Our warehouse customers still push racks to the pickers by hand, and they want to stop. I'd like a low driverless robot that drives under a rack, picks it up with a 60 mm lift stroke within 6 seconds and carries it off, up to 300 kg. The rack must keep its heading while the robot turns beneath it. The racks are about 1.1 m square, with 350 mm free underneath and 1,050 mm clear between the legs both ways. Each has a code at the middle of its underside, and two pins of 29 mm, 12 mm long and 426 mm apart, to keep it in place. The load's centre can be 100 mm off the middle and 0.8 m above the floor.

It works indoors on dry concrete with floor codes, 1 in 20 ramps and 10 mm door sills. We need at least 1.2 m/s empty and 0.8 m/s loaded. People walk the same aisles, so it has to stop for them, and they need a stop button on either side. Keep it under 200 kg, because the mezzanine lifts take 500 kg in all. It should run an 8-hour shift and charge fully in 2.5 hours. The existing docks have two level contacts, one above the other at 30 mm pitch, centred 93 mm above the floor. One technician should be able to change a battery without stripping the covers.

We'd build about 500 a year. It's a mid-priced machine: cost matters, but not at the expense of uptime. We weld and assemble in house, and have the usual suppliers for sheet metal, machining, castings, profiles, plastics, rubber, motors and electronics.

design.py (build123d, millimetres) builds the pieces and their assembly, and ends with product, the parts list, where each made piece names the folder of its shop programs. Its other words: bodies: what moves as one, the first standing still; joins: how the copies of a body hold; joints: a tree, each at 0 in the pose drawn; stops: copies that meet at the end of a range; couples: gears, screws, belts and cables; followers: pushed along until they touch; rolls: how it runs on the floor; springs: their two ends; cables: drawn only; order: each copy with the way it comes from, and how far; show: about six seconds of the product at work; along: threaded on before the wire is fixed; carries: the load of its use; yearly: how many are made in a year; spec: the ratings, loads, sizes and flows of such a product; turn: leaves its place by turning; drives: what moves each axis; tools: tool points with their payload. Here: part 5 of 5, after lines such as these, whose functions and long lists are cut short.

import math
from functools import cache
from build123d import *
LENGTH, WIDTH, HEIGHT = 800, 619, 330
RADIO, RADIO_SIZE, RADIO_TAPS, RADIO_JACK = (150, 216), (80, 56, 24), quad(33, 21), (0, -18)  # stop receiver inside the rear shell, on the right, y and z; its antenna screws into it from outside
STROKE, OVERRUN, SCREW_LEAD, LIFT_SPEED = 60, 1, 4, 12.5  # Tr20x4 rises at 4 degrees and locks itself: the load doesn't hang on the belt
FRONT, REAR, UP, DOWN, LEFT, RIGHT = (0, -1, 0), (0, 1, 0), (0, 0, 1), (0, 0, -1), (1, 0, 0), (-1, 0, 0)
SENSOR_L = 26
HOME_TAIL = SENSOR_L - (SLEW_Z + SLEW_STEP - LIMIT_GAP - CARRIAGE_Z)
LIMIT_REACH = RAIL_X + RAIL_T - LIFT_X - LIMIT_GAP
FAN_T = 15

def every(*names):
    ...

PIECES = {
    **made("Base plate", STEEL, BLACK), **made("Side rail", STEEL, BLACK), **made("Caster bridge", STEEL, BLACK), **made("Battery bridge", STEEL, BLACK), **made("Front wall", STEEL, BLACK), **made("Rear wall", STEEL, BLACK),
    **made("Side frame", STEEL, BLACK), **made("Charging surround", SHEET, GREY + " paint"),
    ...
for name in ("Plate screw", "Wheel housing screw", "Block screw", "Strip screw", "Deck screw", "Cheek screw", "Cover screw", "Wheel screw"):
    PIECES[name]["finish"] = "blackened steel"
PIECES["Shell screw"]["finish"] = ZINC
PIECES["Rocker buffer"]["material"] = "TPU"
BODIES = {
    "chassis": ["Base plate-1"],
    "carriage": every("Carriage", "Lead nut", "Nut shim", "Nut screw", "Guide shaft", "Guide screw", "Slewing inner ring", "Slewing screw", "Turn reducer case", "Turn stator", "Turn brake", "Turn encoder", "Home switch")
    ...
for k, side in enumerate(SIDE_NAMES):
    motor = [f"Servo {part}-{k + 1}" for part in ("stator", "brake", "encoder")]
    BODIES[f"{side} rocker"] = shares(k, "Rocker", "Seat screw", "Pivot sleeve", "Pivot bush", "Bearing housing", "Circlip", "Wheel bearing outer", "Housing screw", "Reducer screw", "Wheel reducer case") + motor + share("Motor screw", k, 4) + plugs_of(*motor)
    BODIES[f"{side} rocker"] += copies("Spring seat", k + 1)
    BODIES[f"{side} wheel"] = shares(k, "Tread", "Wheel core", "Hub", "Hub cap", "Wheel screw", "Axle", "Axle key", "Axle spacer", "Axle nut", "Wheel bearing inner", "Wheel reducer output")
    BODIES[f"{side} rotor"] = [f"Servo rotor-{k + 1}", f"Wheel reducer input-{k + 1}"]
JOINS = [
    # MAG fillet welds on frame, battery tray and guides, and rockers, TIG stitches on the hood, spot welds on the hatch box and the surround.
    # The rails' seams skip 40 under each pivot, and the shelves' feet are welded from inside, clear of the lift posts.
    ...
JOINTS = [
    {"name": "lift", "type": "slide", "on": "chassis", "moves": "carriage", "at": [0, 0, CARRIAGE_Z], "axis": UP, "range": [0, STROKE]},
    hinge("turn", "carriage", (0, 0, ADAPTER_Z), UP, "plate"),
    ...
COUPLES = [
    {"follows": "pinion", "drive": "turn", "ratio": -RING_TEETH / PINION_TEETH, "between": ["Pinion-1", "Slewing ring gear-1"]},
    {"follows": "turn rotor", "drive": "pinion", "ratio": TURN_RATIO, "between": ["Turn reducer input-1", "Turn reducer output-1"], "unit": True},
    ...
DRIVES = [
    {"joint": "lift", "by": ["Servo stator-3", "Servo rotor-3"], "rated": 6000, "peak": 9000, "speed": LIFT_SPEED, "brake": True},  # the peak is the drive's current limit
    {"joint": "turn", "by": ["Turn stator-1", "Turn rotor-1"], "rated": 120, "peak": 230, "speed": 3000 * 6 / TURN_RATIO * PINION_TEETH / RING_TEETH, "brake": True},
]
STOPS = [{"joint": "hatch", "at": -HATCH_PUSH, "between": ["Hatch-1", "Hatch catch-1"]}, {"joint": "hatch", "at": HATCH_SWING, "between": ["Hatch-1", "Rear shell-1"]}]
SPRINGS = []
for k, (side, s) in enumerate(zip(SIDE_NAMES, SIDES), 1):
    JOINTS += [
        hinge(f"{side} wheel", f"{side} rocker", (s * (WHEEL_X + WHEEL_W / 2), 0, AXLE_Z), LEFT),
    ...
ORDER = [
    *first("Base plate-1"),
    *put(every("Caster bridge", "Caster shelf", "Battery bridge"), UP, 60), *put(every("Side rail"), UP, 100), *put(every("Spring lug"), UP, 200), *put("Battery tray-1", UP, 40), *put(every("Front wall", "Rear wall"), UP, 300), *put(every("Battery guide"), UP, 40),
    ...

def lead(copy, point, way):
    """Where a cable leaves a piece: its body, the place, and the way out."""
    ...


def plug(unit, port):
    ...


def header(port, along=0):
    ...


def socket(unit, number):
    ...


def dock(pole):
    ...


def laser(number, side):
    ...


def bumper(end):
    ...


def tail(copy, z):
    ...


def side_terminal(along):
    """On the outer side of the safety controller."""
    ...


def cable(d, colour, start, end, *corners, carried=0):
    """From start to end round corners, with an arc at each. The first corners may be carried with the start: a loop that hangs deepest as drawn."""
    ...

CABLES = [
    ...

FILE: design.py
    cable(6, "red", plug("Fuse block", "c"), plug("Servo drive-3", "supply"), (176, 280, 256), (244, 236, 176), (244, -122, 176), (258, -174, 230), (258, -244, 230), (212, -244, 230), (184, -258, 230)),
    cable(6, "red", plug("Fuse block", "d"), plug("Servo drive-4", "supply"), (198, 292, 256), (244, 250, 169), (244, -124, 169), (266, -182, 230), (266, -258, 230), (224, -258, 230)),
    cable(6, "red", plug("Fuse block", "chopper"), plug("Brake chopper", "bus"), (176, 276, 236), (237, 223, 179), (237, -118, 179), (241, -152, 150), (241, -192, 150)),
    # motors with their brakes, and encoders
    cable(6, "orange", plug("Servo brake-2", "motor"), plug("Servo drive-1", "motor"), (-59, -188, 75), (-59, -228, 116), (12, -228, 116), (12, -228, 226), (62, -278, 226), (104, -278, 226)),
    cable(4, "green", plug("Servo encoder-2", "encoder"), plug("Servo drive-1", "encoder"), (-34, -134, 75), (-8, -134, 102), (-8, -190, 102), (26, -224, 102), (26, -224, 226), (54, -252, 226), (104, -252, 226), (104, -298, 226)),
    cable(6, "orange", plug("Servo brake-1", "motor"), plug("Servo drive-2", "motor"), (59, -208, 75), (192, -208, 75), (192, -208, 166), (192, -278, 236), (144, -278, 236)),
    cable(4, "green", plug("Servo encoder-1", "encoder"), plug("Servo drive-2", "encoder"), (34, -86, 75), (52, -104, 75), (52, -206, 75), (52, -206, 124), (52, -240, 124), (84, -240, 124), (84, -298, 182), (84, -298, 224), (144, -298, 224)),
    cable(6, "orange", plug("Turn brake", "motor"), plug("Servo drive-3", "motor"), (86, -181, 48), (152, -196, 48), (152, -196, 176), (152, -246, 176), (152, -246, 226), (184, -278, 226), carried=2),
    cable(4, "green", plug("Turn encoder", "encoder"), plug("Servo drive-3", "encoder"), (111, -181, 58), (141, -181, 58), (141, -181, 186), (160, -198, 186), (160, -274, 186), (160, -274, 224), (184, -298, 224), carried=2),
    cable(6, "orange", plug("Servo brake-3", "motor"), plug("Servo drive-4", "motor"), (-12, 100, 158), (-39, 40, 142), (-39, -84, 142), (-39, -112, 114), (110, -112, 114), (164, -166, 114), (164, -218, 114), (164, -278, 174), (164, -278, 226), (224, -278, 226)),
    cable(4, "green", plug("Servo encoder-3", "encoder"), plug("Servo drive-4", "encoder"), (-37, 100, 148), (-46, 40, 142), (-46, -84, 142), (-46, -106, 120), (-46, -136, 120), (198, -136, 120), (198, -224, 120), (198, -224, 220), (198, -272, 220), (224, -298, 220)),
    # charging
    cable(6, "red", plug("Main fuse", "dock"), plug("Charge contactor", "line"), (-176, 312, 276), (-164, 280, 276), (-164, 280, 222), (-175, 280, 188)),
    cable(6, "red", plug("Charge contactor", "load"), plug("Charge diode", "battery"), (-199, 246, 176), (-222, 222, 176), (-222, -196, 176), (-139, -196, 176), (-139, -140, 114), (-20, -140, 114)),
    cable(4, "red", plug("Charge diode", "plus"), lead("Strip lug-2", (22, 0, 3.5), LEFT), (20, -140, 102), (20, -184, 102), (65, -224, 112), (65, -232, 138), (65, -374.5, 138), (65, -374.5, 108)),
    cable(4, "black", plug("Charge diode", "minus"), lead("Strip lug-1", (22, 0, 3.5), LEFT), (0, -140, 108), (0, -210, 108), (0, -228, 126), (-64, -228, 126), (-64, -374.5, 126), (16, -374.5, 46), (40, -374.5, 46), (40, -374.5, 78)),
    cable(8, "red", plug("Main fuse", "cable"), socket("Charging terminal", 1), (-198, 304, 256), (-258, 304, 236), (-231, 374, 200), (-231, 374, 157), (-164, 374, 90), (164, 374, 90), (231, 374, 157), (231, 374, 256)),
    cable(3, "grey", plug("Charge diode", "sense"), header("charge"), (-14, -176, 108), (-14, -220, 108), (-14, -220, 152), (-14, -254, 152)),
    # 24 V and 12 V
    cable(4, "red", plug("Main fuse", "logic"), plug("24 V converter", "supply"), (-198, 306, 276), (-216, 288, 276), (-216, 214, 276), (-216, 214, 184), (-216, -184, 184), (-147, -184, 114), (-147, -140, 114)),
    cable(4, "red", plug("24 V converter", "loop"), plug("12 V converter", "supply"), (-123, -140, 91), (-92, -140, 91)),
    cable(4, "red", plug("24 V converter", "out"), header("supply"), (-147, -174, 114), (-147, -228, 114), (-68, -228, 114), (-68, -228, 160), (-42, -254, 160)),
    cable(4, "red", plug("24 V converter", "safety"), plug("Safety controller", "supply"), (-123, -174, 130), (-123, -230, 130), (-220, -230, 130), (-220, -181, 130)),
    cable(4, "red", plug("12 V converter", "out"), plug("Computer", "supply"), (-92, -174, 94), (-92, -216, 94), (-185, -216, 94), (-185, -216, 206), (-185, -258, 206)),
    # CAN
    cable(3, "purple", plug("Computer", "can"), header("computer"), (-125, -334, 210), (-52, -334, 210), (-52, -334, 168), (-52, -316, 150)),
    cable(3, "purple", dock("can"), header("battery"), (-116, 268, 140), (-116, 228, 140), (-160, 228, 140), (-190, 233, 170), (-214, 233, 170), (-214, -242, 168), (13, -242, 168), (13, -254, 156)),
    cable(3, "purple", plug("Safety controller", "can"), header("safety"), (-220, -196, 124), (-220, -226, 124), (-220, -242, 140), (-220, -242, 164), (-28, -242, 164), (-28, -254, 152)),
    cable(3, "purple", header("drives"), plug("Servo drive-1", "can_in"), (52, -316, 216), (96, -316, 216)),
    cable(3, "purple", plug("Servo drive-1", "can_out"), plug("Servo drive-2", "can_in"), (112, -316, 214), (136, -316, 214)),
    cable(3, "purple", plug("Servo drive-2", "can_out"), plug("Servo drive-3", "can_in"), (152, -316, 214), (176, -316, 214)),
    cable(3, "purple", plug("Servo drive-3", "can_out"), plug("Servo drive-4", "can_in"), (192, -316, 214), (216, -316, 214)),
    cable(3, "purple", header("lasers"), laser(3, -1), (52, -276, 166), (86, -242, 166), (224, -242, 166), (224, -220, 144), (224, -138, 144), (224, -98, 184), (224, 310, 184), (224, 374.5, 108), (224, 374.5, 66)),
    cable(3, "purple", laser(3, 1), laser(1, -1)),
    cable(3, "purple", laser(1, 1), laser(2, -1)),
    cable(3, "purple", laser(2, 1), laser(4, -1)),
    # stop circuit
    cable(4, "yellow", plug("Safety controller", "drives"), plug("Servo drive-1", "sto_in"), (-233, -196, 132), (-233, -240, 132), (-86, -240, 132), (-86, -292, 184), (60, -292, 184), (96, -292, 220), (96, -334, 220)),
    cable(3, "yellow", plug("Servo drive-1", "sto_out"), plug("Servo drive-2", "sto_in"), (112, -334, 214), (136, -334, 214)),
    cable(3, "yellow", plug("Servo drive-2", "sto_out"), plug("Servo drive-3", "sto_in"), (152, -334, 214), (176, -334, 214)),
    cable(3, "yellow", plug("Servo drive-3", "sto_out"), plug("Servo drive-4", "sto_in"), (192, -334, 214), (216, -334, 214)),
    cable(3, "yellow", plug("Safety controller", "main"), plug("Main contactor", "coil"), (-233, -166, 168), (-243, -238, 145), (223, -238, 151), (223, -222, 137), (216, -144, 143), (216, -112, 177), (216, 288, 177), (199, 308, 164)),
    cable(3, "yellow", plug("Safety controller", "charge"), plug("Charge contactor", "coil"), (-233, -136, 140), (-233, -96, 184), (-233, 214, 184), (-186, 262, 184), (-175, 300, 164)),
    cable(4, "yellow", plug("Servo encoder-1", "speed"), plug("Safety controller", "left_speed"), (34, -108, 62), (-130, -108, 62), (-162, -120, 91), (-162, -188, 100), (-180, -188, 122), (-180, -176, 158), (-220, -166, 158)),
    cable(4, "yellow", plug("Servo encoder-2", "speed"), plug("Safety controller", "right_speed"), (-34, -109, 88), (-134, -109, 94), (-161, -126, 103), (-152, -184, 103), (-171, -193, 134), (-171, -174, 161), (-214, -167, 169), (-220, -151, 139)),
    cable(3, "yellow", plug("Safety controller", "left"), socket("Terminal unit", 3), (-233, -181, 146), (-216, -181, 164), (-216, -238, 164), (214, -238, 164), (214, -238, 212), (214, 18, 212), (230, 18, 228)),
    cable(3, "yellow", plug("Safety controller", "right"), socket("Terminal unit", 5), (-220, -136, 134), (-232, -136, 154), (-232, -86, 200), (-230, 18, 200)),
    cable(3, "yellow", plug("Safety controller", "front"), bumper(-1), (-246, -181, 132), (-258, -200, 132), (-258, -200, 42)),
    cable(3, "yellow", plug("Safety controller", "rear"), bumper(1), (-246, -136, 168), (-246, 188, 168), (-258, 200, 168), (-258, 200, 42)),
    cable(4, "yellow", plug("Safety controller", "lidar"), plug("Lidar", "field"), (-246, -196, 138), (-198, -240, 138), (-84, -240, 138), (-84, -262, 160), (-84, -262, 184), (80, -262, 184), (80, -290, 212)),
    cable(3, "yellow", plug("Safety controller", "reset"), socket("Terminal unit", 4), (-246, -151, 160), (-230, -102, 208)),
    cable(3, "yellow", plug("Safety controller", "mode"), socket("Terminal unit", 2), (-246, -166, 146), (-246, -242, 146), (-212, -242, 172), (214, -242, 172), (214, -242, 216), (214, -42, 216), (230, -42, 232)),
    cable(3, "yellow", plug("Safety controller", "release"), socket("Terminal unit", 6), (-233, -151, 164), (-198, -192, 164), (-198, -234, 164), (184, -234, 164), (214, -234, 134), (214, -146, 134), (214, -108, 172), (214, 76, 172), (231, 92, 172), (231, 92, 222)),
    cable(3, "yellow", tail("Limit switch-3", SENSOR_L - LIMIT_REACH), side_terminal(10), (-266, -126, 194), (-266, -156, 78)),
    cable(4, "yellow", lead("Radio receiver-1", (RADIO_SIZE[0] / 2, 0, -RADIO_SIZE[2] / 2), LEFT), side_terminal(-10), (-269, -176, 216), (-269, -176, 78)),
    # data
    cable(4, "blue", plug("Computer", "lidar"), plug("Lidar", "data"), (-105, -258, 212), (-74, -290, 212)),
    cable(4, "blue", plug("Computer", "up"), plug("Code camera-1", "data"), (-125, -258, 206), (-125, -200, 206), (-143, -200, 188), (-143, -200, 164), (-143, -154, 118), (-143, -108, 118), (-52, -108, 118), (-52, -84, 142), (-52, 38, 142), (-52, 38, 216), (-30, 58, 239), (0, 58, 239)),
    cable(4, "blue", plug("Computer", "floor"), plug("Code camera-2", "data"), (-145, -258, 206), (-145, -204, 206), (-145, -204, 120), (-145, -160, 120), (-170, -136, 120), (-132, -98, 120), (0, -98, 120), (0, -66, 120), (0, -54, 109)),
    cable(4, "blue", plug("Computer", "front"), plug("Front camera", "data"), (-105, -334, 206), (-52, -334, 206), (-52, -310, 182), (85.5, -310, 182), (85.5, -310, 214.5)),
    cable(4, "blue", plug("Computer", "service"), socket("Data terminal", 2), (-165, -258, 212), (-98, -258, 212), (-72, -258, 186), (84, -258, 186), (84, -258, 162), (84, -240, 144), (231, -240, 144), (231, -136, 144), (231, -90, 190), (231, 74, 190), (231, 74, 256)),
    cable(4, "blue", plug("Computer", "usb"), socket("Data terminal", 1), (-225, -296, 214), (-225, -234, 214), (-214, -222, 214), (-214, -82, 214), (-230, -66, 214), (-230, -42, 214)),
    cable(3, "black", plug("Computer", "left_antenna"), tail("Antenna jack-1", -10), (-205, -258, 202), (-182, -234, 202), (-182, -234, 168), (186, -234, 168), (220, -234, 134), (220, -146, 134), (220, -98, 182), (220, 241, 182), (250, 241, 153)),
    cable(3, "black", plug("Computer", "right_antenna"), tail("Antenna jack-2", -10), (-225, -258, 208), (-214, -246, 208), (-214, -88, 208), (-246, -88, 176), (-246, 216, 176), (-246, 241, 153)),
    # switches, fan and lights
    cable(3, "grey", socket("Terminal unit", 1), header("power"), (230, -102, 236), (214, -102, 220), (214, -246, 220), (214, -246, 188), (214, -308, 188), (84, -308, 188), (84, -338, 158), (13, -338, 158)),
    cable(3, "grey", tail("Limit switch-1", SENSOR_L - LIMIT_REACH), header("low"), (243, -126, 194), (230, -140, 160), (246, -170, 134), (246, -350, 134), (228, -350, 152), (54, -350, 152), (42, -338, 152)),
    cable(3, "grey", tail("Limit switch-2", SENSOR_L - LIMIT_REACH), header("high"), (238, -126, 261), (238, -126, 218), (238, -222, 218), (250, -222, 136), (250, -354, 136), (226, -354, 156), (44, -354, 156), (28, -338, 156)),
    cable(3, "grey", tail("Home switch-1", HOME_TAIL), header("home"), (0, -145, 168), (130, -145, 168), (130, -145, 62), (130, -168, 62), (130, -168, 158), (130, -242, 158), (40, -242, 158), (28, -254, 158), carried=4),
    cable(3, "black", lead("Fan-1", (0, 30, FAN_T / 2), REAR), header("fan"), (217.5, -178, 222), (217.5, -216, 222), (217.5, -216, 168), (196, -238, 168), (58, -238, 168), (42, -254, 168)),
    cable(3, "black", header("left lights", -2), socket("LED strip", 1), (52, -298, 156), (84, -298, 156), (84, -266, 124), (84, -224, 124), (98, -224, 110), (252, -224, 110), (268.5, -224, 94)),
    cable(3, "black", header("left lights", 2), socket("LED strip", 3), (52, -294, 156), (80, -294, 156), (80, -266, 128), (80, -240, 154), (224, -240, 154), (236, -240, 142), (236, -138, 142), (236, -110, 170), (236, 216, 170), (268.5, 216, 138), (268.5, 216, 94)),
    cable(3, "black", header("right lights", -2), socket("LED strip", 2), (-52, -278, 160), (-106, -224, 160), (-106, -224, 110), (-252, -224, 110), (-268.5, -224, 94)),
    cable(3, "black", header("right lights", 2), socket("LED strip", 4), (-52, -274, 156), (-84, -242, 156), (-218, -242, 156), (-218, -230, 168), (-218, 214, 168), (-268.5, 214, 168), (-268.5, 214, 94)),
]

product = {
    "name": "Lifting warehouse robot, 300 kg",
    "yearly": 500,
    "pieces": PIECES,
    "bodies": BODIES,
    "joins": JOINS,
    "joints": JOINTS,
    "stops": STOPS,
    "springs": SPRINGS,
    "couples": COUPLES,
    "followers": [{"joint": "plunger", "between": ["Catch plunger-1", "Hatch-1"], "toward": 1}],
    "drives": DRIVES,
    "tools": [{"on": "Load plate-1", "at": [0, 0, HEIGHT], "payload_kg": 300}],
    "rolls": {"along": FRONT, "wheels": [["left wheel", "Tread-1"], ["right wheel", "Tread-2"], *[[f"caster wheels {k + 1}", f"Caster wheel-{2 * k + 1}"] for k in range(4)]]},
    "cables": CABLES,
    "order": ORDER,
    "carries": [{"on": every("End pad", "Side pad"), "newtons": 300 * 9.81}],
    "show": [
        {"move": {"roll": 250}, "seconds": 1.5},
        {"move": {"lift": STROKE}, "seconds": 1.5},
        {"light": True, "seconds": 0.3},
        {"move": {"turn": 180}, "seconds": 2},
        {"move": {"roll": 500}, "seconds": 1.5},
        {"move": {"lift": 0}, "seconds": 1},
    ],
    "spec": {"size": [WIDTH, LENGTH, HEIGHT], "grams": 180000, "volts": 48, "ip": 20, "run_hours": 8},
}
